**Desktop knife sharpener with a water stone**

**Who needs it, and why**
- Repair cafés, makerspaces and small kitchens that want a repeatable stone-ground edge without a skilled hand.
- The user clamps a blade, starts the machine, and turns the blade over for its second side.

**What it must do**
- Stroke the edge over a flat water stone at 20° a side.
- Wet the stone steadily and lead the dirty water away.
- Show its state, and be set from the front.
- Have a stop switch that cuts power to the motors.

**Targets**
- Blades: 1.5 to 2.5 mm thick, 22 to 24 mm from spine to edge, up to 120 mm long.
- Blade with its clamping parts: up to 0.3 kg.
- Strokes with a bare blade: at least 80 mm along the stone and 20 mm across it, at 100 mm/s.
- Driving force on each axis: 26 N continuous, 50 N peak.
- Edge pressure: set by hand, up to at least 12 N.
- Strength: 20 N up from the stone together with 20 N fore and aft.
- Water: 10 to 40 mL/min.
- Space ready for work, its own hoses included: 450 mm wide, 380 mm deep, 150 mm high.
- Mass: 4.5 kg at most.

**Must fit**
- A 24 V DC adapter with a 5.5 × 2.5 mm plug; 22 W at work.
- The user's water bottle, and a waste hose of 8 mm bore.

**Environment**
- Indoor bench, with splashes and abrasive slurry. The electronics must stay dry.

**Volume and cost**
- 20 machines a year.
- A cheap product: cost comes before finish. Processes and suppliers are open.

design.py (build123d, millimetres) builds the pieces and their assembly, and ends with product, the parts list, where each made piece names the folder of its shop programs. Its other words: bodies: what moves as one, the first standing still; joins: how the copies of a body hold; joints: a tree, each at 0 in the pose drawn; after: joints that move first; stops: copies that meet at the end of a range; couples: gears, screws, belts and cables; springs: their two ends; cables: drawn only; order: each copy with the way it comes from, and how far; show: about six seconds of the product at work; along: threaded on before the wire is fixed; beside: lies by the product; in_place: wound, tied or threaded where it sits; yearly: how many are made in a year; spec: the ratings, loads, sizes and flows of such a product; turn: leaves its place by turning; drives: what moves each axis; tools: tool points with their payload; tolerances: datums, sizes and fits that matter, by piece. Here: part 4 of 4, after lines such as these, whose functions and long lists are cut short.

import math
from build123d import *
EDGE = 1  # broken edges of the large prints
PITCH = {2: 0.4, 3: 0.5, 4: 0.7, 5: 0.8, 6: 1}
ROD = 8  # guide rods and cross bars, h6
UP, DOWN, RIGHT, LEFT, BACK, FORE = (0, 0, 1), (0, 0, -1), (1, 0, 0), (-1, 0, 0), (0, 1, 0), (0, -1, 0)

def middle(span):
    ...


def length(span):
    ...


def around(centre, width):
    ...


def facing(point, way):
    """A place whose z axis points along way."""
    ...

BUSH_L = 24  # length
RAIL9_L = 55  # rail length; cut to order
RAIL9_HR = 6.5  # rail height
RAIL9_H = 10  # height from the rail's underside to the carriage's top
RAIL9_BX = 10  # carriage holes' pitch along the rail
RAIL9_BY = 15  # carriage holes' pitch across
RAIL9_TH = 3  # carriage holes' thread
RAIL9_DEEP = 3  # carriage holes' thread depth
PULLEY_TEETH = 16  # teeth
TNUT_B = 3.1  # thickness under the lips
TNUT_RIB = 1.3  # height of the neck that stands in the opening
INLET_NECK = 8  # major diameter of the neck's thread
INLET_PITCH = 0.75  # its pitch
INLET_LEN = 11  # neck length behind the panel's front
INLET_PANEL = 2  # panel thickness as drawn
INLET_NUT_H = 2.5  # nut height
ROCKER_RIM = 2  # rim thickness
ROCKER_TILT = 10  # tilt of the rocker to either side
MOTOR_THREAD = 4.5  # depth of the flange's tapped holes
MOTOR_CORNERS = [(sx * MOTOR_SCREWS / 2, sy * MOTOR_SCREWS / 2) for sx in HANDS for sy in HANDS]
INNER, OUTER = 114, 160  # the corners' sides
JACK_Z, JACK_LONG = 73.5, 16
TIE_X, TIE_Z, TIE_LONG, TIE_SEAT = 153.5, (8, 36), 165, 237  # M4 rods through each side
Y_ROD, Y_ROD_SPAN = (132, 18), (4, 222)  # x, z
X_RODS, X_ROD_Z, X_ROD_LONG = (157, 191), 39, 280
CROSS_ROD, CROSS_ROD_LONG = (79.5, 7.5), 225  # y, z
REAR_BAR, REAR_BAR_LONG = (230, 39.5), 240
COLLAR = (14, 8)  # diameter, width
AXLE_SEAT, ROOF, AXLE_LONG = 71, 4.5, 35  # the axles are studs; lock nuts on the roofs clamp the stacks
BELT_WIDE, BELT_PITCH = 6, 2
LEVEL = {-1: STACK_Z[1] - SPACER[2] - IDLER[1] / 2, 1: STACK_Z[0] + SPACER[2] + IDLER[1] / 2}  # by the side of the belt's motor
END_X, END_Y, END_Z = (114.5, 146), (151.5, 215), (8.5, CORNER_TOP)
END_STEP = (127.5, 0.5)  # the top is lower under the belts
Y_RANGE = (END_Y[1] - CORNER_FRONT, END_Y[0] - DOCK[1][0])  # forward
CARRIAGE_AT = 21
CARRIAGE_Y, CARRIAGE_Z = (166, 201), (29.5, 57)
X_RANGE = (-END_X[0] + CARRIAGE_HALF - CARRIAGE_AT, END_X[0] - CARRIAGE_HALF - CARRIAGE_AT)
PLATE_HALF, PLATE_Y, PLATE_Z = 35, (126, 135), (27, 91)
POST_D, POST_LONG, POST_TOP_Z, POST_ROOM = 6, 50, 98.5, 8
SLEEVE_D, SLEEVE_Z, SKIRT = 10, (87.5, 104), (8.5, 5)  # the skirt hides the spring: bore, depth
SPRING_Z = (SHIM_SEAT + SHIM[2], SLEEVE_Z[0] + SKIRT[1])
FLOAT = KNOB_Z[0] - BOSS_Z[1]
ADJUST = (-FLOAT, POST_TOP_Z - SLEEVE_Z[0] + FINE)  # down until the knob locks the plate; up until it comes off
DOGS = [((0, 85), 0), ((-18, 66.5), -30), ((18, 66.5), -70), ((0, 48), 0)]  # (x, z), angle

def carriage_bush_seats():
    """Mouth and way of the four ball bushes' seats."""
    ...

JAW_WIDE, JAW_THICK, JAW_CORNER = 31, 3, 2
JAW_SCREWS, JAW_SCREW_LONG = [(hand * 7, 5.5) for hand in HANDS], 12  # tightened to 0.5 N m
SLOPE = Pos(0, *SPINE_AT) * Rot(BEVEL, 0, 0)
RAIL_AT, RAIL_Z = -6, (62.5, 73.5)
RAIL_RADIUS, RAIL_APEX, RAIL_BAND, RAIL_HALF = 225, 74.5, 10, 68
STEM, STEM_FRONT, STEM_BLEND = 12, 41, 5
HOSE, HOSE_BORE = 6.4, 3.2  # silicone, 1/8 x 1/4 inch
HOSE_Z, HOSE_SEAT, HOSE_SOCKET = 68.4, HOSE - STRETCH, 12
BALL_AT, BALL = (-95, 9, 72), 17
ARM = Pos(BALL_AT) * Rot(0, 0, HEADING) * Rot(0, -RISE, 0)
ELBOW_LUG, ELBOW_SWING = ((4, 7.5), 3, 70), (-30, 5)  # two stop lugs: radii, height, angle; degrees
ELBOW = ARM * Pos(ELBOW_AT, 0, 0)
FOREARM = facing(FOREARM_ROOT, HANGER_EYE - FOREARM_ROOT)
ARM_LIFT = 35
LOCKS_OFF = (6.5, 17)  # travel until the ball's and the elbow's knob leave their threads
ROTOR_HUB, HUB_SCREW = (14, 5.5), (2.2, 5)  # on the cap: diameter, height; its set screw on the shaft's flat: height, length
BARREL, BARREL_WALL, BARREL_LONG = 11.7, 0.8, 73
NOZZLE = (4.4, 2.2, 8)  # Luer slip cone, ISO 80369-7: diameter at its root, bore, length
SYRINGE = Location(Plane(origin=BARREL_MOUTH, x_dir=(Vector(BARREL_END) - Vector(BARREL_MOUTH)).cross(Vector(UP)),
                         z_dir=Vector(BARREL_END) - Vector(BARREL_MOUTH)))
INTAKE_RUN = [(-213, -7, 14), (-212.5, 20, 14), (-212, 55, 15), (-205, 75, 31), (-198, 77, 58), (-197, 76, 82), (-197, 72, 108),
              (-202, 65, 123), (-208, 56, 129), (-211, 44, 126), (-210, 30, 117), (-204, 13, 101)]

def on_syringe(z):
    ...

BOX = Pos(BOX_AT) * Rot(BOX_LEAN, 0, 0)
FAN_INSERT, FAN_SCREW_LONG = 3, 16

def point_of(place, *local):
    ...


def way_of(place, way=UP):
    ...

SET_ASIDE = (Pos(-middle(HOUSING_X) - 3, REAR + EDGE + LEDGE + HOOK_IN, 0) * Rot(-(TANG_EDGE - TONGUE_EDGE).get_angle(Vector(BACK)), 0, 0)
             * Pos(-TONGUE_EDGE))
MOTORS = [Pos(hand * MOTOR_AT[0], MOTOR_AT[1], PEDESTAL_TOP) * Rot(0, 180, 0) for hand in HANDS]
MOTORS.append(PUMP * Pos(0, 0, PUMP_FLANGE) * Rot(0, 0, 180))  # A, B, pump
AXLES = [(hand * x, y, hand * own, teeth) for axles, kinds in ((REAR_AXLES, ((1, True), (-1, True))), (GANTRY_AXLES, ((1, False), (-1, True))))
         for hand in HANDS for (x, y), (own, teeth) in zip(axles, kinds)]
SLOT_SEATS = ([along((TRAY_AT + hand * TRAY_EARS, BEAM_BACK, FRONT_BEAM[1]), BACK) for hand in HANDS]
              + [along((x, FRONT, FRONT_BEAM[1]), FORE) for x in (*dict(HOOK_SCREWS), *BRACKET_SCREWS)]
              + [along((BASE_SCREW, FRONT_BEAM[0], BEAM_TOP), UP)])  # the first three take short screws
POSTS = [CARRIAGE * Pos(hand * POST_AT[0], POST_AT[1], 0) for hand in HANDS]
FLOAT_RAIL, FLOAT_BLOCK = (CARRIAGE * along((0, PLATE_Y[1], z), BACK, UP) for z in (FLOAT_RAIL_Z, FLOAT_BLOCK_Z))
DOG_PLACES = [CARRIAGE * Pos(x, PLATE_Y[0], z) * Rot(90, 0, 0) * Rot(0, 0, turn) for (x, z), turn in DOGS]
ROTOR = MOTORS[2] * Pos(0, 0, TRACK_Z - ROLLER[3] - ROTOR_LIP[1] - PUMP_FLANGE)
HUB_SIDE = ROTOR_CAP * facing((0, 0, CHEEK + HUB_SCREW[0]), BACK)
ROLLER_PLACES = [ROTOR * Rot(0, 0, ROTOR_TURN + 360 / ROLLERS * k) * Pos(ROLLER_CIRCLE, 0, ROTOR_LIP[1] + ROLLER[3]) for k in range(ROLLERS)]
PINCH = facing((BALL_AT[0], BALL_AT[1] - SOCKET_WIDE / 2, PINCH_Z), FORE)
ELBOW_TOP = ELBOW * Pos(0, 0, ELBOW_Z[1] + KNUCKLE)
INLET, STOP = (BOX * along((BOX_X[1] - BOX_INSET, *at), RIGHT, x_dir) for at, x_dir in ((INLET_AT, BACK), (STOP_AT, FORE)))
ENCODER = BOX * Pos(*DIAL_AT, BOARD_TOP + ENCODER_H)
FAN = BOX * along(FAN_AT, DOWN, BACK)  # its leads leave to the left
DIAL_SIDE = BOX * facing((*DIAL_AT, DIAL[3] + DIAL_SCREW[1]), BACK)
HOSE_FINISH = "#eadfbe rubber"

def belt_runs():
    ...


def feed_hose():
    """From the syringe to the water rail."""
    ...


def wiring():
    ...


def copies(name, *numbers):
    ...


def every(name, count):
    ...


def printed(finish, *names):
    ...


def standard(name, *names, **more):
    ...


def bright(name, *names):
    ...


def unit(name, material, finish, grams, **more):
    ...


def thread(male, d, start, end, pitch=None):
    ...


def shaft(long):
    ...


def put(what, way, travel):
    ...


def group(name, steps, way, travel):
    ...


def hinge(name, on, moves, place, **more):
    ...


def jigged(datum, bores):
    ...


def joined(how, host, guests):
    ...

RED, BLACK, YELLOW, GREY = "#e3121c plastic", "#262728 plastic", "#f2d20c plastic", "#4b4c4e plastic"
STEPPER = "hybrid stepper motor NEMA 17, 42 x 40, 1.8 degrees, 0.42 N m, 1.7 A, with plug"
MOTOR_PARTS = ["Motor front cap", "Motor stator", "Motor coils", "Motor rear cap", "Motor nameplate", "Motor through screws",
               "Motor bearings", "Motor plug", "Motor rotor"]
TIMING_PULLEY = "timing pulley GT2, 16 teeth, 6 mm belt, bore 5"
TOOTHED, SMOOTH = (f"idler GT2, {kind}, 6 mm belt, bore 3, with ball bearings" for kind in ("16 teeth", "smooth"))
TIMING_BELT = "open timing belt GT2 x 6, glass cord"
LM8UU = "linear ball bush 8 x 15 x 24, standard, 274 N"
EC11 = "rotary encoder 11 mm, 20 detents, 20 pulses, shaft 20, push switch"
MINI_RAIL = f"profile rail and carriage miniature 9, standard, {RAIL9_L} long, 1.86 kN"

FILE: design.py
BARREL_SOCKET = "DC barrel socket, panel 5.5 x 2.5, M8, 24 V 5 A"
ROCKER_SWITCH = "rectangular rocker switch 21 x 15, cut-out 19.2 x 13, 1-pole, 6 A"
AXIAL_FAN = "axial fan 40 x 40 x 10, 24 V, 11 m3/h"
DISPLAY = "1.9 inch IPS display module 170 x 320, SPI, 3.3 V 0.1 W"
SIDES = {-1: "Left", 1: "Right"}
IDLERS = [f"{'Toothed' if teeth else 'Smooth'} idler-{sum(other[3] == teeth for other in AXLES[:k + 1])}" for k, (*_, teeth) in enumerate(AXLES)]
IDLER_SLEEVES = [name.replace("-", " sleeve-") for name in IDLERS]
BOX_UP, ELBOW_UP = way_of(BOX), way_of(ELBOW)
STROKE = ((12, 0), (-58, 24))  # its two ends in x and y
DEGREES_PER_MM = 360 / (PULLEY_TEETH * BELT_PITCH)


def against(way):
    return [-w for w in way]


def travel_to(x, y, seconds, **more):
    """A move of the plate. The rear idlers turn with their belt's motor, those on the gantry with x alone."""
    turns = {f"idler {k + 1}": x + side * y if k < 4 else x if teeth else -x for k, (_, _, side, teeth) in enumerate(AXLES)}
    return {"move": {"x": x, "y": y, **{name: mm * DEGREES_PER_MM for name, mm in turns.items()}, **more}, "seconds": seconds}


def motor(n):
    return [f"{part}-{n}" for part in MOTOR_PARTS]


def side_steps(hand):
    side, n, out = SIDES[hand], (3 + hand) // 2, (hand, 0, 0)
    pair = (2 * n - 1, 2 * n)
    steps = [{"put": copies(f"{side} front corner")}, put(copies("Tie insert", *pair), BACK, 10), put(copies("Rod insert", n), DOWN, 10),
             put(copies("Jack insert", n), FORE, 10), put(copies(f"{side} side"), BACK, 10), put(copies(f"{side} rear corner"), BACK, 10),
             put(copies("Axle insert", *pair), UP, 10), put(copies("Tie rod", *pair), BACK, TIE_LONG + 5),
             put(copies("Tie washer", *pair), BACK, 10), put(copies("Tie nut", *pair), BACK, 10), put(copies("Rubber foot", *pair), DOWN, 5)]
    if hand < 0:
        steps += [put(["Home switch-1"], DOWN, 30), put(["Home switch-2"], BACK, 35)]
    return steps + [put(every("Pump insert", 2), out, 10) if hand < 0 else put(every("Holder insert", 2), BACK, 10)]


def stack_steps():
    """The studs first; then the lower level of all axles, then the upper."""
    steps = [put(every("Axle", len(AXLES)), UP, 10)]
    for level in (1, -1):
        own = [k for k, axle in enumerate(AXLES) if axle[2] == level]
        spools = [put([f"Spool-{k + 1}" for k in range(len(AXLES)) if k not in own], UP, 35)]
        spacers = [put([f"Idler spacer-{k + 1}" for k in own], UP, 35)]
        idlers = [put([IDLER_SLEEVES[k], IDLERS[k]], UP, 35) for k in own]
        steps += spools + spacers + idlers if level > 0 else idlers + spacers + spools
    return steps


def end_steps(hand):
    n = (3 + hand) // 2
    return [{"put": copies(f"{SIDES[hand]} gantry end")}, put(copies("Y bush", 2 * n - 1), FORE, 30), put(copies("Y bush", 2 * n), BACK, 30),
            put(copies("Bush ring", 2 * n - 1), FORE, 10), put(copies("Bush ring", 2 * n), BACK, 10), put(copies("Wiper", 2 * n - 1), FORE, 10),
            put(copies("Wiper", 2 * n), BACK, 10),
            put(copies("Axle insert", 2 * n + 3, 2 * n + 4), UP, 10)]


# The blade, the mains adapter, the water bottle and the waste hose are the user's, and are not drawn.
product = {
    "name": "CoreXY water-stone knife sharpener",
    "yearly": 20,
    "pieces": {
        **printed(RED, *[f"{side} {name}" for side in SIDES.values()
                         for name in ("front corner", "side", "rear corner", "idler housing", "gantry end", "gantry cap")],
                  "Carriage", "Belt clamp", "Guide block", "Blade plate", "Blade holder", "Tray", "Water rail", "Hanger", "Arm base", "Arm jaw",
                  "Ball link", "Elbow block", "Knuckle", "Pump housing", "Pump lid", "Pump rotor", "Rotor cap", "Control box",
                  "Box lid", "Vent hood", "Box foot", "Cable holder"),
        **printed(BLACK, "Adjuster knob", "Turn clamp", "Ball knob", "Elbow knob", "Dial", "Fan guard"),
        **printed(YELLOW, "Knob cap", "Plate holder"),
        **printed(GREY, "Left screw cover", "Right screw cover"),
        "Beam": {"folder": "beam", "material": "aluminium 6063-T6", "finish": "aluminium"},
        "Spool": {"folder": "spool", "material": "aluminium 6061-T6", "finish": "aluminium"},
        "Blade jaw": {"folder": "blade_jaw", "material": "stainless steel 304", "finish": "stainless steel",
                      "threads": [thread(False, 4, (*point, 0), (*point, JAW_THICK)) for point in JAW_SCREWS]},
        "Adjuster sleeve": {"folder": "adjuster_sleeve", "material": "stainless steel 303", "finish": "stainless steel",
                            "threads": [thread(False, 6, (0, 0, SKIRT[1]), (0, 0, length(SLEEVE_Z)))]},
        "Spring": {"folder": "spring", "material": "stainless steel 304", "finish": "stainless steel"},
        "Controller board": {"folder": "controller_board", "material": "FR4", "finish": "#16181a plastic"},

        "Motor front cap": unit(STEPPER, "aluminium", "#232323 paint", 26,
                                threads=[thread(False, 3, (x, y, 0), (x, y, -MOTOR_THREAD)) for x, y in MOTOR_CORNERS]),
        "Motor stator": unit(STEPPER, "electrical steel", "#232323 paint", 150),
        "Motor coils": unit(STEPPER, "copper", "copper", 22),
        "Motor rear cap": unit(STEPPER, "aluminium", "#2c2c2c paint", 26),
        "Motor nameplate": unit(STEPPER, "aluminium", "aluminium", 1),
        "Motor through screws": unit(STEPPER, "steel", "zinc steel", 9),
        "Motor bearings": unit(STEPPER, "bearing steel", "ground steel", 9),
        "Motor plug": unit(STEPPER, "pa66", "white plastic", 0.7),
        "Motor rotor": unit(STEPPER, "steel", "ground steel", 64),
        "Pulley": unit(TIMING_PULLEY, "aluminium 6061", "aluminium", 3.3,
                       threads=[thread(False, 3, (2.5, 0, 3), (6.5, 0, 3)), thread(False, 3, (0, 2.5, 3), (0, 6.5, 3))]),
        "Pulley set screws": unit(TIMING_PULLEY, "steel 45H", "black steel", 0.27,
                                  threads=[thread(True, 3, (2.5, 0, 3), (5.5, 0, 3)), thread(True, 3, (0, 2.5, 3), (0, 5.5, 3))]),
        "Belt": unit(TIMING_BELT, "rubber CR", "black rubber", 3.6),
        "Belt end": unit(f"end of an {TIMING_BELT}", "rubber CR", "black rubber", 0.2),
        "Toothed idler sleeve": unit(TOOTHED, "bearing steel", "ground steel", 0.9),
        "Toothed idler": unit(TOOTHED, "aluminium", "aluminium", 1.6),
        "Smooth idler sleeve": unit(SMOOTH, "bearing steel", "ground steel", 0.9),
        "Smooth idler": unit(SMOOTH, "aluminium", "aluminium", 1.6),
        "Y rod": shaft(length(Y_ROD_SPAN)), "X rod": shaft(X_ROD_LONG), "Cross rod": shaft(CROSS_ROD_LONG), "Rear bar": shaft(REAR_BAR_LONG),
        "Collar": unit("shaft collar 8 x 14 x 8, tapped M4", "mild steel", "zinc steel", 6,
                       threads=[thread(False, 4, (ROD / 2, 0, 0), (COLLAR[0] / 2, 0, 0))]),
        "Y bush": unit(LM8UU, "bearing steel", "ground steel", 16), "X bush": unit(LM8UU, "bearing steel", "ground steel", 16),
        "Wiper": unit("rod wiper 8 x 15 x 3.5", "rubber NBR", "black rubber", 0.4),
        "Dial seal": unit("square-section rubber ring 6 x 10 x 2", "rubber NBR", "black rubber", 0.12),
        "Bush ring": unit("push-in retaining ring for a 15 mm bore", "stainless spring steel 301", "stainless steel", 0.15),
        "Float rail": unit(MINI_RAIL, "bearing steel", "ground steel", round(0.38 * RAIL9_L)),
        "Float block": unit(MINI_RAIL, "bearing steel", "ground steel", 16,
                            threads=[thread(False, RAIL9_TH, (x, y, RAIL9_H), (x, y, RAIL9_H - RAIL9_DEEP))
                                     for x in around(0, RAIL9_BX) for y in around(0, RAIL9_BY)]),
        "Spring shim": unit("small washer ISO7092 M6, 11 x 1.6, stainless", "stainless steel", "stainless steel", 0.8),
        "Jaw screw": unit(f"button head flange screw ISO 7380-2 M4 x {JAW_SCREW_LONG}, A2", "stainless steel A2", "stainless steel", 1.9,
                          threads=[thread(True, 4, (0, 0, 0), (0, 0, -JAW_SCREW_LONG))]),
        "Idler spacer": unit("aluminium spacer 3.2 x 5 x 1.5", "aluminium", "aluminium", 0.05),
        "Neck pin": unit("hardened dowel pin 4 m6 x 30, steel, ISO 8734", "hardened steel, 60 HRC", "ground steel", 2.96),
        "Hammer nut": unit("hammer nut for profile 20, slot 6, M4, steel", "mild steel", "zinc steel", 1.2,
                           threads=[thread(False, 4, (0, 0, TNUT_RIB), (0, 0, -TNUT_B))]),
        "Friction washer": unit("rubber washer 3.2 x 6 x 2", "rubber EPDM", "black rubber", 0.05),
        "Beam washer": unit("large or penny washer ISO7093 M5, 15 x 1, zinc steel", "mild steel", "zinc steel", 1.21),
        # Stone, dressing plate, shafts, carbon tubes, belts and hoses are ordered cut to size.
        "Stone": unit("water stone 144 x 44 x 12, silicon carbide, 1000 grit", "ceramic", "#6b6c6f stone", 175),
        "Dressing plate": unit("diamond dressing plate 40 x 29 x 4", "steel", "nickel", 36),
        "Arm rod": unit("carbon fibre tube 8 x 6 x 42", "carbon fibre", "black plastic", 1.6),
        "Pump hose": unit("silicone pump hose 3.2 x 6.4", "silicone", HOSE_FINISH, 14, tube=HOSE),
        "Syringe barrel": unit("syringe barrel 5 mL, graduated", "PP", "clear", 2),
        "Syringe bung": unit("bored rubber bung 10 x 6", "rubber EPDM", "black rubber", 0.4),
        "Syringe band": unit("rubber band 11.7 x 5", "rubber EPDM", "black rubber", 0.2),
        "Pump lead plug": unit("in-line plug and socket, 4 ways, 3 A", "pa66", "white plastic", 1.5),
        "Cable tie": unit("nylon cable tie, 3.6 wide", "pa66", "white plastic", 0.3),
        "Black cable tie": unit("nylon cable tie, 3.6 wide", "pa66", "black plastic", 0.3),
        "Lead tie": unit("nylon cable tie, 3.6 wide", "pa66", "black plastic", 0.3),
        "Home switch": unit("sealed reed switch 5 x 17 with leads, closing, 10 to 15 AT, 0.5 A", "pbt", "black plastic", 0.8),
        "Stepper driver": unit("stepper driver module DRV8825, 45 V 2.2 A", "FR4", "#1b1b22 plastic", 1.6),
        "Driver heat sink": unit("self-adhesive heat sink 9 x 9 x 5", "aluminium", "#1560d8 paint", 0.6),
        "Fan": unit(AXIAL_FAN, "pbt, glass-filled", "black plastic", 9.9),
        "Fan rotor": unit(AXIAL_FAN, "pbt, glass-filled, on a steel ring magnet", "dark grey plastic", 6.8),
        "Encoder": unit(EC11, "zinc steel", "zinc steel", 4.5),
        "Encoder shaft": unit(EC11, "aluminium", "aluminium", 1.4),
        "Display glass": unit(DISPLAY, "glass", "#2b2e35 paint", 6),
        "Display module": unit(DISPLAY, "FR4", "#16306a plastic", 5),
        "Supply socket": unit(BARREL_SOCKET, "pa6, glass-filled", "black plastic", 0.8,
                              threads=[thread(True, INLET_NECK, (0, 0, -INLET_LEN), (0, 0, 0), INLET_PITCH)]),
        "Supply socket contacts": unit(BARREL_SOCKET, "brass, nickel-plated", "nickel", 0.55),
        "Supply socket nut": unit(BARREL_SOCKET, "brass, nickel-plated", "nickel", 0.8,
                                  threads=[thread(False, INLET_NECK, (0, 0, -INLET_PANEL - INLET_NUT_H), (0, 0, -INLET_PANEL), INLET_PITCH)]),
        "Stop switch": unit(ROCKER_SWITCH, "pa66", "black plastic", 2.8),
        "Stop switch rocker": unit(ROCKER_SWITCH, "pa66", "black plastic", 0.9),

        **standard("BEARING 623", "Roller inner ring", "Roller outer ring"),
        **standard("ISO2338 3x14", "Roller pin"),
        **standard("FOOT 12x3.5", "Rubber foot"),
        **standard(f"ROD M4x{TIE_LONG}", "Tie rod"),
        **standard("ISO7089 M4", "Tie washer"),
        **standard("ISO10511 M4", "Tie nut"),
        **standard(f"ROD M{POST_D}x{POST_LONG}", "Post", material="stainless steel A2", finish="stainless steel"),
        **standard("ISO10511 M3", "Turn clamp nut", "Axle nut"),
        **standard("MAGNET 5x2", "Home magnet", "Cover magnet"),
        **bright("DIN137 M3", "Motor washer"),
        **standard("ISO4026 M3x8", "Dial screw"),
        **standard(f"ISO4026 M3x{HUB_SCREW[1]}", "Rotor screw", material="stainless steel A2", finish="stainless steel"),
        **bright("ISO4026 M3x10", "Rod screw"),
        **bright("ISO4026 M4x4", "Collar screw"),
        **standard("ISO4017 M4x30", "Pinch bolt", finish="blackened steel"),
        **standard("ISO4017 M5x30", "Elbow bolt"),
        **standard("ISO10642 M3x10", "Rail screw", material="stainless steel A2", finish="stainless steel"),
        **bright("ISO4762 M2x4", "Display screw"),
        **bright("ISO4762 M3x8", "Motor screw", "Pump lid screw", "Float rail screw", "Float block screw"),
        **bright("ISO4762 M3x10", "Belt clamp screw", "Holder screw"),
        **bright("ISO4762 M3x12", "Heel screw", "Pump screw"),
        **bright(f"ISO4762 M3x{JACK_LONG}", "Jack screw"),
        **bright("ISO4762 M3x25", "Guide screw"),
        **bright(f"ROD M3x{AXLE_LONG}", "Axle"),
        **bright("ISO4762 M5x20", "Beam screw"),
        **bright("ISO7380 M3x5", "Board screw"),
        **bright("ISO7380 M3x8", "Box foot screw"),
        **bright("ISO7380 M3x10", "Box lid screw"),
        **bright("ISO7380 M3x12", "Turn clamp screw"),
        **bright(f"ISO7380 M3x{FAN_SCREW_LONG}", "Fan screw"),
        **bright("ISO7380 M4x10", "Slot screw"),
        **bright("ISO7380 M4x14", "Long slot screw"),
        **standard("INSERT M2x3", "Display insert"),
        **standard(f"INSERT M3x{FAN_INSERT}", "Fan insert"),
        **standard("INSERT M3x4", "Axle insert", "Rotor insert", "Board insert", "Dial insert"),
        **standard("INSERT M3x6", "Rod insert", "Holder insert", "Belt clamp insert", "Guide insert", "Rail insert",
                   "Pump insert", "Pump lid insert", "Jack insert", "Float rail insert", "Box foot insert", "Box lid insert"),
        **standard("INSERT M4x6", "Tie insert", "Pinch insert"),
        **standard("INSERT M5x7", "Elbow insert"),
        **standard("INSERT M6x8", "Post insert"),
    },
    "bodies": {
        "frame": copies("Left front corner"),
        "gantry": [*[f"{side} gantry {name}-1" for side in SIDES.values() for name in ("end", "cap")], *every("Y bush", 4),
                   *every("Bush ring", 4), *every("Wiper", 4), *every("X rod", 2), "Home magnet-1", *IDLER_SLEEVES[4:],
                   *[f"{name}-{n}" for name in ("Axle", "Axle insert", "Axle nut", "Idler spacer", "Spool") for n in range(5, 9)]],
        "carriage": ["Carriage-1", "Guide block-1", *every("X bush", 4), *every("Belt end", 4), *every("Belt clamp", 2),
                     *every("Belt clamp insert", 4), *every("Belt clamp screw", 4), *every("Guide insert", 4), *every("Guide screw", 2),
                     *every("Heel screw", 2), "Float block-1", *every("Float block screw", 4),
                     *every("Post insert", 2), *every("Post", 2), *copies("Bush ring", 5, 6, 7, 8),
                     *copies("Wiper", 5, 6, 7, 8), "Home magnet-2"],
        "plate": ["Blade plate-1", "Float rail-1", *every("Float rail insert", 2), *every("Float rail screw", 2),
                  *every("Spring shim", 2), *every("Spring", 2), *every("Turn clamp nut", 4),
                  *every("Friction washer", 4), *every("Turn clamp screw", 4)],
        **{f"adjuster {n}": [f"Adjuster sleeve-{n}", f"Adjuster knob-{n}", f"Knob cap-{n}"] for n in (1, 2)},
        **{f"turn clamp {n}": copies("Turn clamp", n) for n in range(1, 5)},
        **{f"rotor {name}": [f"Motor rotor-{n}", f"Pulley-{n}", f"Pulley set screws-{n}"] for n, name in ((1, "A"), (2, "B"))},
        **{f"idler {k + 1}": [name] for k, name in enumerate(IDLERS)},
        "pump rotor": ["Motor rotor-3", "Pump rotor-1", "Rotor cap-1", "Rotor insert-1", "Rotor screw-1", *every("Roller pin", 3),
                       *every("Roller inner ring", 6)],
        **{f"roller {n}": copies("Roller outer ring", n, n + 3) for n in (1, 2, 3)},
        "upper arm": ["Ball link-1", "Neck pin-1", "Arm rod-1", "Elbow block-1", "Elbow bolt-1"],
        "forearm": ["Knuckle-1", "Arm rod-2", "Hanger-1", "Water rail-1", "Rail insert-1", "Rail screw-1"],
        "ball knob": ["Ball knob-1", "Pinch bolt-1"],
        "elbow knob": ["Elbow knob-1", "Elbow insert-1"],
        "dial": ["Encoder shaft-1", "Dial-1", "Dial insert-1", "Dial screw-1"],
        "stop rocker": ["Stop switch rocker-1"],
        "fan rotor": ["Fan rotor-1"],
    },
    # Posts, set screws and screws in inserts take a thread lock that is safe on plastics.
    # The display's glass is bedded in neutral silicone under the lid's rim.
    "joins": [
        *joined("press", "Left front corner-1", [*copies("Tie insert", 1, 2), "Rod insert-1", "Jack insert-1", "Pump insert-1"]),
        ["Home switch-1", "Left side-1", "glue"], ["Home switch-2", "Left rear corner-1", "glue"],
        *joined("press", "Right front corner-1", [*copies("Tie insert", 3, 4), "Rod insert-2", "Jack insert-2"]),
        *joined("press", "Left side-1", ["Pump insert-2"]),
        *joined("press", "Left rear corner-1", copies("Axle insert", 1, 2)),
        *joined("press", "Right rear corner-1", [*copies("Axle insert", 3, 4), *every("Holder insert", 2)]),
        *[[f"Rubber foot-{k + 1}", f"{name} corner-1", "glue"] for k, name in enumerate(("Left front", "Left rear", "Right front", "Right rear"))],
        ["Dressing plate-1", "Plate holder-1", "rests"],
        *joined("press", "Left gantry end-1", [*copies("Y bush", 1, 2), *copies("Bush ring", 1, 2), *copies("Wiper", 1, 2), *copies("Axle insert", 5, 6)]),
        *joined("press", "Right gantry end-1", [*copies("Y bush", 3, 4), *copies("Bush ring", 3, 4), *copies("Wiper", 3, 4), *copies("Axle insert", 7, 8)]),
        *[join for side in SIDES.values() for join in joined("glue", f"{side} gantry end-1", every("X rod", 2))],
        *joined("press", "Carriage-1", [*every("X bush", 4), *every("Belt clamp insert", 4), *every("Guide insert", 4), *every("Post insert", 2)]),
        *joined("press", "Carriage-1", [*copies("Bush ring", 5, 6, 7, 8), *copies("Wiper", 5, 6, 7, 8)]),
        ["Home magnet-1", "Left gantry end-1", "glue"], ["Home magnet-2", "Carriage-1", "glue"],
        *joined("press", "Blade plate-1", every("Float rail insert", 2)),
        *[[f"Adjuster sleeve-{n}", f"Adjuster knob-{n}", "press"] for n in (1, 2)],
        *[[f"Knob cap-{n}", f"Adjuster knob-{n}", "glue"] for n in (1, 2)],
        ["Stone-1", "Tray-1", "rests"],
        ["Rail insert-1", "Hanger-1", "press"], ["Pinch insert-1", "Arm base-1", "press"], ["Pinch bolt-1", "Ball knob-1", "glue"],
        ["Elbow insert-1", "Elbow knob-1", "press"], ["Elbow bolt-1", "Elbow block-1", "glue"], ["Neck pin-1", "Ball link-1", "glue"],
        ["Arm rod-1", "Ball link-1", "glue"], ["Arm rod-1", "Elbow block-1", "glue"],
        ["Arm rod-2", "Knuckle-1", "glue"], ["Arm rod-2", "Hanger-1", "glue"],
        ["Rotor insert-1", "Rotor cap-1", "press"],
        *joined("glue", "Pump rotor-1", every("Roller pin", 3)), *joined("glue", "Rotor cap-1", every("Roller pin", 3)),
        *joined("press", "Pump housing-1", every("Pump lid insert", 2)), ["Pump hose-1", "Pump lid-1", "press"],
        ["Pump lead plug-1", "Pump lid-1", "glue"],
        ["Pump hose-1", "Syringe bung-1", "press"],
        *joined("press", "Syringe barrel-1", ["Syringe bung-1", "Syringe band-1"]),
        *joined("press", "Control box-1", [*every("Box lid insert", 2), *every("Board insert", 4), *every("Fan insert", 4)]),
        ["Box foot insert-1", "Box foot-1", "press"], ["Stop switch-1", "Control box-1", "snap"],
        *joined("press", "Box lid-1", [*every("Display insert", 4), "Dial seal-1"]), ["Vent hood-1", "Box lid-1", "glue"],
        *[[f"Cover magnet-{n}", other, how] for n, side in enumerate(SIDES.values(), 1)
          for other, how in ((f"{side} screw cover-1", "glue"), (f"Box lid screw-{n}", "magnet"))],
        *joined("tie", "Control box-1", every("Lead tie", 3)),
        *joined("solder", "Controller board-1", [*every("Stepper driver", 3), "Encoder-1"]),
        *[[f"Driver heat sink-{n}", f"Stepper driver-{n}", "glue"] for n in (1, 2, 3)],
        ["Dial insert-1", "Dial-1", "press"],
    ],

    # With the water rail in place the controller keeps y under 42, and with a blade on under 24 to 30, so that its edge stays on the stone.
    # The rest of y, for reaching the carriage, needs the arm lifted.
    "joints": [
        {"name": "y", "type": "slide", "on": "frame", "moves": "gantry", "at": [0, middle(END_Y), Y_ROD[1]], "axis": list(FORE), "range": list(Y_RANGE),
         "after": {"ball lock": 180, "arm.turn": ARM_LIFT}},
        {"name": "x", "type": "slide", "on": "gantry", "moves": "carriage", "at": [CARRIAGE_AT, middle(X_RODS), X_ROD_Z], "axis": list(RIGHT),
         "range": list(X_RANGE)},
        {"name": "float", "type": "slide", "on": "carriage", "moves": "plate", "at": point_of(FLOAT_BLOCK, 0, 0, RAIL9_HR / 2), "axis": list(UP),
         "range": [0, FLOAT]},
        *[hinge(f"adjuster {n}", "carriage", f"adjuster {n}", place * Pos(0, 0, SLEEVE_Z[0]), type="screw", pitch=PITCH[6],
                range=[360 * mm / PITCH[6] for mm in ADJUST], comes_out=True) for n, place in enumerate(POSTS, 1)],
        *[hinge(f"turn clamp {n}", "plate", f"turn clamp {n}", place, holds_by=[f"Friction washer-{n}", f"Turn clamp-{n}"])
          for n, place in enumerate(DOG_PLACES, 1)],
        *[hinge(f"motor {name}", "frame", f"rotor {name}", Pos(place.position)) for name, place in zip("AB", MOTORS)],
        *[hinge(f"idler {k + 1}", "frame" if k < 4 else "gantry", f"idler {k + 1}", Pos(x, y, LEVEL[side])) for k, (x, y, side, _) in enumerate(AXLES)],
        hinge("pump", "frame", "pump rotor", ROTOR),
        *[hinge(f"roller {n}", "pump rotor", f"roller {n}", place) for n, place in enumerate(ROLLER_PLACES, 1)],
        hinge("ball lock", "frame", "ball knob", PINCH, type="screw", pitch=PITCH[4], range=[0, 360 * LOCKS_OFF[0] / PITCH[4]], comes_out=True),
        hinge("arm", "frame", "upper arm", facing(BALL_AT, FORE), type="ball", range={"turn": [0, ARM_LIFT], "tilt": [-0.2, 0.2], "lean": [-0.2, 0.2]},
              after={"ball lock": 180}, holds_by=["Arm jaw-1", "Ball link-1"]),
        hinge("elbow", "upper arm", "forearm", ELBOW, range=list(ELBOW_SWING), after={"ball lock": 180, "arm.turn": ARM_LIFT, "elbow lock": 180},
              holds_by=["Elbow block-1", "Knuckle-1"]),
        hinge("elbow lock", "upper arm", "elbow knob", ELBOW_TOP, type="screw", pitch=PITCH[5], range=[0, 360 * LOCKS_OFF[1] / PITCH[5]], comes_out=True),
        hinge("dial", "frame", "dial", ENCODER),
        hinge("fan", "frame", "fan rotor", FAN),
        hinge("stop", "frame", "stop rocker", STOP * facing((0, 0, ROCKER_RIM / 2), BACK), range=[0, 2 * ROCKER_TILT]),
    ],
    "stops": [
        {"joint": "y", "at": Y_RANGE[0], "between": ["Right gantry end-1", "Right rear corner-1"]},
        {"joint": "y", "at": Y_RANGE[1], "between": ["Right gantry end-1", "Right front corner-1"]},
        {"joint": "x", "at": X_RANGE[0], "between": ["Carriage-1", "Left gantry end-1"]},
        {"joint": "x", "at": X_RANGE[1], "between": ["Carriage-1", "Right gantry end-1"]},
        {"joint": "float", "at": 0, "between": ["Blade plate-1", "Carriage-1"]},
        {"joint": "float", "at": FLOAT, "between": ["Blade plate-1", "Adjuster knob-1"]},
        *[{"joint": f"adjuster {n}", "at": 360 * ADJUST[0] / PITCH[6], "between": [f"Adjuster knob-{n}", "Blade plate-1"]} for n in (1, 2)],
        *[{"joint": "elbow", "at": end, "between": ["Knuckle-1", "Elbow block-1"]} for end in ELBOW_SWING],
    ],
    # CoreXY, at 32 mm a turn: rotor A turns with x - y, rotor B with x + y.
    "couples": [{"follows": f"motor {name}", "drive": axis, "ratio": sign * DEGREES_PER_MM, "cable": True}
                for name, axis, sign in (("A", "y", -1), ("A", "x", 1), ("B", "x", 1), ("B", "y", 1))],
    "springs": [{"copy": f"Spring-{n}", "from": ["plate", point_of(place, 0, 0, SPRING_Z[0])], "to": [f"adjuster {n}", point_of(place, 0, 0, SPRING_Z[1])]}
                for n, place in enumerate(POSTS, 1)],
    "drives": [{"joint": "x", "by": ["Motor stator-1", "Motor rotor-1"], "rated": 26, "peak": 50, "speed": 100, "with": "y"},
               {"joint": "y", "by": ["Motor stator-2", "Motor rotor-2"], "rated": 26, "peak": 50, "speed": 100, "with": "x"},
               {"joint": "pump", "by": ["Motor stator-3", "Motor rotor-3"], "rated": 0.15, "peak": 0.2, "speed": 540}],
    "tools": [{"on": "Blade plate-1", "at": [CARRIAGE_AT, PLATE_Y[0], DOGS[1][0][1]], "payload_kg": 0.3}],
    # Supply: 24 V, 3 A from an outside adapter at the barrel socket, through a 2 A fuse and a series diode.
    #   Motor rail, 24 V, 2 A: cut by the stop rocker. Logic rail, 3.3 V, 1 A: step-down module, ahead of the stop.
    # Drivers A and B are set to 1.2 A r.m.s., for 0.3 N m of holding torque; the pump's to 1 A, for 0.25 N m. There are no brakes.
    # Fan, 24 V, 0.05 A: on the motor rail, so it runs whenever the drivers do; two-way PH plug J8 (plus on 1).
    # Motor A: DRV8825 A1, plug J2, lead through the coil. Motor B: DRV8825 A3, plug J4, lead under the bracket.
    # Pump motor: DRV8825 A2, plug J3, lead through the coil and the in-line plug. J2 to J4 are four-way XH, 3 A.
    # X and Y reed switches: ESP32 inputs, four-way PH plug J5 (X on 1 and 2, Y on 3 and 4), two pairs under the left side.
    # Dial: encoder on the board. Display: SPI, eight-way PH plug J6.
    # Stop rocker and barrel socket: five-way XH plug J1, 3 A (rocker on 1 and 2, 3 empty, minus on 4, plus on 5).
    "cables": [*belt_runs(), *wiring(), feed_hose()],
    "order": [
        *side_steps(-1),
        put([*every("Beam", 2), "Cross rod-1", "Rear bar-1"], RIGHT, 20),
        put(copies("Beam washer", 1, 2), LEFT, 45), put(copies("Beam screw", 1, 2), LEFT, 60),
        put(every("Hammer nut", len(SLOT_SEATS)), RIGHT, 2 * INNER + 5),
        put(every("Collar", 2), RIGHT, REAR_BAR_LONG),
        *group("right side", side_steps(1), RIGHT, 20),
        put(copies("Beam washer", 3, 4), RIGHT, 45), put(copies("Beam screw", 3, 4), RIGHT, 60),
        put(every("Collar screw", 2), UP, 10),
        {"put": ["Tray-1"], "path": [[0, 0, 10], [0, 16, 0], [0, 0, 50]]},  # the drain goes in under the beam
        put(copies("Slot screw", 1, 2), BACK, 15), put(["Stone-1"], UP, 20),
        *group("gantry", [
            {"put": ["Carriage-1"]},
            put(copies("X bush", 1, 3), LEFT, 30), put(copies("X bush", 2, 4), RIGHT, 30),
            put(copies("Bush ring", 5, 7), LEFT, 10), put(copies("Bush ring", 6, 8), RIGHT, 10), put(["Home magnet-2"], DOWN, 10),
            put(copies("Wiper", 5, 7), LEFT, 10), put(copies("Wiper", 6, 8), RIGHT, 10),
            put([*every("Guide insert", 4), *every("Post insert", 2)], UP, 10), put(every("Belt clamp insert", 4), BACK, 10),
            put(every("X rod", 2), RIGHT, X_ROD_LONG),
            *group("left gantry end", [*end_steps(-1), put(["Home magnet-1"], BACK, 10)], LEFT, 30),
            *group("right gantry end", end_steps(1), RIGHT, 30)], UP, 60),
        put(every("Y rod", 2), FORE, Y_ROD_SPAN[1] + 5), put(every("Rod screw", 2), DOWN, 15),
        *stack_steps(),
        *[step for n in (1, 2) for step in group(f"motor {n}", [
            {"put": motor(n)}, put([f"Pulley-{n}", f"Pulley set screws-{n}"], DOWN, 30)], UP, 30)],
        put(every("Motor washer", 8), DOWN, 70), put(every("Motor screw", 8), DOWN, 75),
        {"put": every("Belt", 2), "in_place": "threaded"},
        put([f"{side} {name}-1" for side in SIDES.values() for name in ("idler housing", "gantry cap")], UP, 35),
        put(every("Axle nut", 8), UP, 10),
        put(every("Belt end", 4), BACK, 10), put(every("Belt clamp", 2), BACK, 10), put(every("Belt clamp screw", 4), BACK, 12),
        put(every("Jack screw", 2), BACK, 20), put(every("Post", 2), UP, 10),
        *group("plate", [
            {"put": ["Blade plate-1"]}, put([*every("Float rail insert", 2), *every("Turn clamp nut", 4)], BACK, 10),
            put(every("Turn clamp", 4), FORE, 10), put(every("Friction washer", 4), FORE, 10), put(every("Turn clamp screw", 4), FORE, 15),
            put(["Float rail-1", "Float block-1"], BACK, 15), put(every("Float rail screw", 2), BACK, 15),
            put(["Guide block-1"], BACK, 45), put(every("Float block screw", 4), BACK, 45)], UP, 70),
        put([*every("Guide screw", 2), *every("Heel screw", 2)], UP, 40), put(every("Spring shim", 2), UP, 30),
        put(every("Spring", 2), UP, 35),
        *[step for n in (1, 2) for step in group(f"adjuster {n}", [
            {"put": [f"Adjuster knob-{n}"]}, put([f"Adjuster sleeve-{n}"], DOWN, 15), put([f"Knob cap-{n}"], UP, 5)], UP, 20)],
        *group("plate holder", [{"put": ["Plate holder-1"]}, put(["Dressing plate-1"], FORE, 10)], BACK, 10),
        put(every("Holder screw", 2), BACK, 15),
        put(["Cable holder-1"], FORE, 15), put(["Slot screw-3", "Long slot screw-1"], FORE, 20),
        *group("control box", [
            {"put": ["Control box-1"]},
            put([*every("Board insert", 4), *every("Box lid insert", 2), *every("Fan insert", 4)], BOX_UP, 25),
            put(["Fan-1", "Fan rotor-1"], against(BOX_UP), 10), put(["Fan guard-1"], against(BOX_UP), 10),
            put(every("Fan screw", 4), against(BOX_UP), 20),
            *group("box foot", [{"put": ["Box foot-1"]}, put(["Box foot insert-1"], BOX_UP, 10)], against(BOX_UP), 10),
            put(["Box foot screw-1"], BOX_UP, 30),
            put(["Supply socket-1", "Supply socket contacts-1"], RIGHT, 25), put(["Supply socket nut-1"], LEFT, 15),
            *group("board", [{"put": ["Controller board-1"]}, put(every("Stepper driver", 3), BOX_UP, 10),
                             put(every("Driver heat sink", 3), BOX_UP, 10), put(["Encoder-1", "Encoder shaft-1"], BOX_UP, 10)], BOX_UP, 25),
            put(every("Board screw", 4), BOX_UP, 25),
            put(["Stop switch-1", "Stop switch rocker-1"], RIGHT, 25), {"put": every("Lead tie", 3), "in_place": "tied"},
            *group("lid", [{"put": ["Box lid-1"]}, put(["Vent hood-1", "Dial seal-1"], BOX_UP, 10),
                           put(every("Display insert", 4), against(BOX_UP), 10),
                           put(["Display glass-1", "Display module-1"], against(BOX_UP), 10),
                           put(every("Display screw", 4), against(BOX_UP), 10)], BOX_UP, 25),
            put(every("Box lid screw", 2), BOX_UP, 20),
            *[step for n, side in enumerate(SIDES.values(), 1) for step in group(f"cover {n}", [
                {"put": [f"{side} screw cover-1"]}, put([f"Cover magnet-{n}"], against(BOX_UP), 5)], BOX_UP, 10)],
            *group("dial", [{"put": ["Dial-1"]}, put(["Dial insert-1"], way_of(DIAL_SIDE), 10)], BOX_UP, 15),
            put(["Dial screw-1"], way_of(DIAL_SIDE), 12)], FORE, 15),
        put(copies("Long slot screw", 2, 3), FORE, 20),
        *group("arm", [
            {"put": ["Arm base-1"]}, put(["Pinch insert-1"], FORE, 10),
            *group("ball link", [{"put": ["Ball link-1"]}, put(["Neck pin-1"], way_of(ARM, RIGHT), 60)], FORE, 20), put(["Arm jaw-1"], FORE, 20),
            *group("ball knob", [{"put": ["Ball knob-1"]}, put(["Pinch bolt-1"], FORE, 35)], FORE, 25),
            put(["Arm rod-1"], way_of(ARM, RIGHT), 25), put(["Elbow block-1"], way_of(ARM, RIGHT), 20),
            *group("forearm", [
                {"put": ["Hanger-1"]}, put(["Rail insert-1"], DOWN, 10), put(["Water rail-1"], DOWN, 10), put(["Rail screw-1"], DOWN, 15),
                put(["Arm rod-2"], way_of(FOREARM, DOWN), 15), put(["Knuckle-1"], way_of(FOREARM, DOWN), 20)], ELBOW_UP, 10),
            put(["Elbow bolt-1"], against(ELBOW_UP), 35),
            *group("elbow knob", [{"put": ["Elbow knob-1"]}, put(["Elbow insert-1"], against(ELBOW_UP), 10)], ELBOW_UP, 20)], UP, 60),
        put(["Long slot screw-4"], UP, 20),
        *group("pump", [
            {"put": ["Pump housing-1"]}, put(every("Pump lid insert", 2), UP, 10),
            put(motor(3), DOWN, 55), put(copies("Motor screw", 9, 10, 11), UP, 30),
            *group("pump rotor", [
                {"put": ["Pump rotor-1"]}, put(every("Roller pin", 3), UP, 15),
                *[put([f"Roller inner ring-{n}", f"Roller outer ring-{n}"], UP, 15) for n in range(1, 7)],
                put(["Rotor cap-1"], UP, 10), put(["Rotor insert-1"], way_of(HUB_SIDE), 10)], UP, 25),
            put(["Rotor screw-1"], way_of(HUB_SIDE), 10)], LEFT, 15),
        put(every("Pump screw", 2), LEFT, 40),
        # The hose is laid into the open track while the rotor is turned by hand, and pushed down into both channels.
        # The lid is then slid down over its two free ends.
        {"put": ["Pump hose-1"], "in_place": "wound"}, {"put": ["Pump lid-1"], "along": "Pump hose-1"},
        put(every("Pump lid screw", 2), UP, 25), put(["Pump lead plug-1"], BACK, 5),
        *group("syringe", [{"put": ["Syringe barrel-1"]}, put(["Syringe bung-1", "Syringe band-1"], way_of(SYRINGE, DOWN), 15)], way_of(SYRINGE), 15),
        {"put": [*every("Cable tie", 2), "Black cable tie-1"], "in_place": "tied"},
        *group("blade holder", [
            {"put": ["Blade holder-1"]}, put(["Blade jaw-1"], way_of(SET_ASIDE * SLOPE, FORE), 25),
            put(every("Jaw screw", 2), way_of(SET_ASIDE * SLOPE), 20)], BACK, 10),
    ],
    "beside": ["Blade holder-1", "Blade jaw-1", *every("Jaw screw", 2)],
    "show": [
        travel_to(0, Y_RANGE[0], 0.4, dial=90), travel_to(X_RANGE[0], Y_RANGE[0], 1.2, pump=360),
        *[travel_to(*STROKE[k % 2], 1, pump=720 + 300 * k) for k in range(4)], travel_to(0, 0, 0.8, pump=1800),
    ],
    # These seats of rods and bushes are sized in drill jigs.
    "tolerances": {
        "Carriage": jigged((0, middle(CARRIAGE_Y), CARRIAGE_Z[0]), [Vector(mouth) - Vector(way) * BUSH_L / 2 for mouth, way in carriage_bush_seats()]),
        **{f"{side} gantry end": jigged((hand * END_X[0], middle(X_RODS), middle(END_Z)), [(hand * END_STEP[0], y, X_ROD_Z) for y in X_RODS])
           for hand, side in SIDES.items()}},
    "spec": {"grams": 3900, "volts": 24, "watts": 22,
             # The feed hose leads the water from the syringe's nozzle to the rail.
             "flows": [{"of": "water", "bar": 0.2, "in": list(Vector(INTAKE_RUN[0]) + (0, EDGE, 0)), "out": list(on_syringe(BARREL_LONG + NOZZLE[2] - EDGE))},
                       {"of": "water", "bar": 0.1, "in": [RAIL_AT, STEM_FRONT + HOSE_SOCKET + EDGE, HOSE_Z],
                        "out": [RAIL_AT, RAIL_APEX - RAIL_BAND / 2, RAIL_Z[0] + EDGE]}],
             "loads": [{"on": "Stone-1", "newtons": 20}, {"on": "Blade plate-1", "newtons": 20, "way": list(BACK)}]},
}
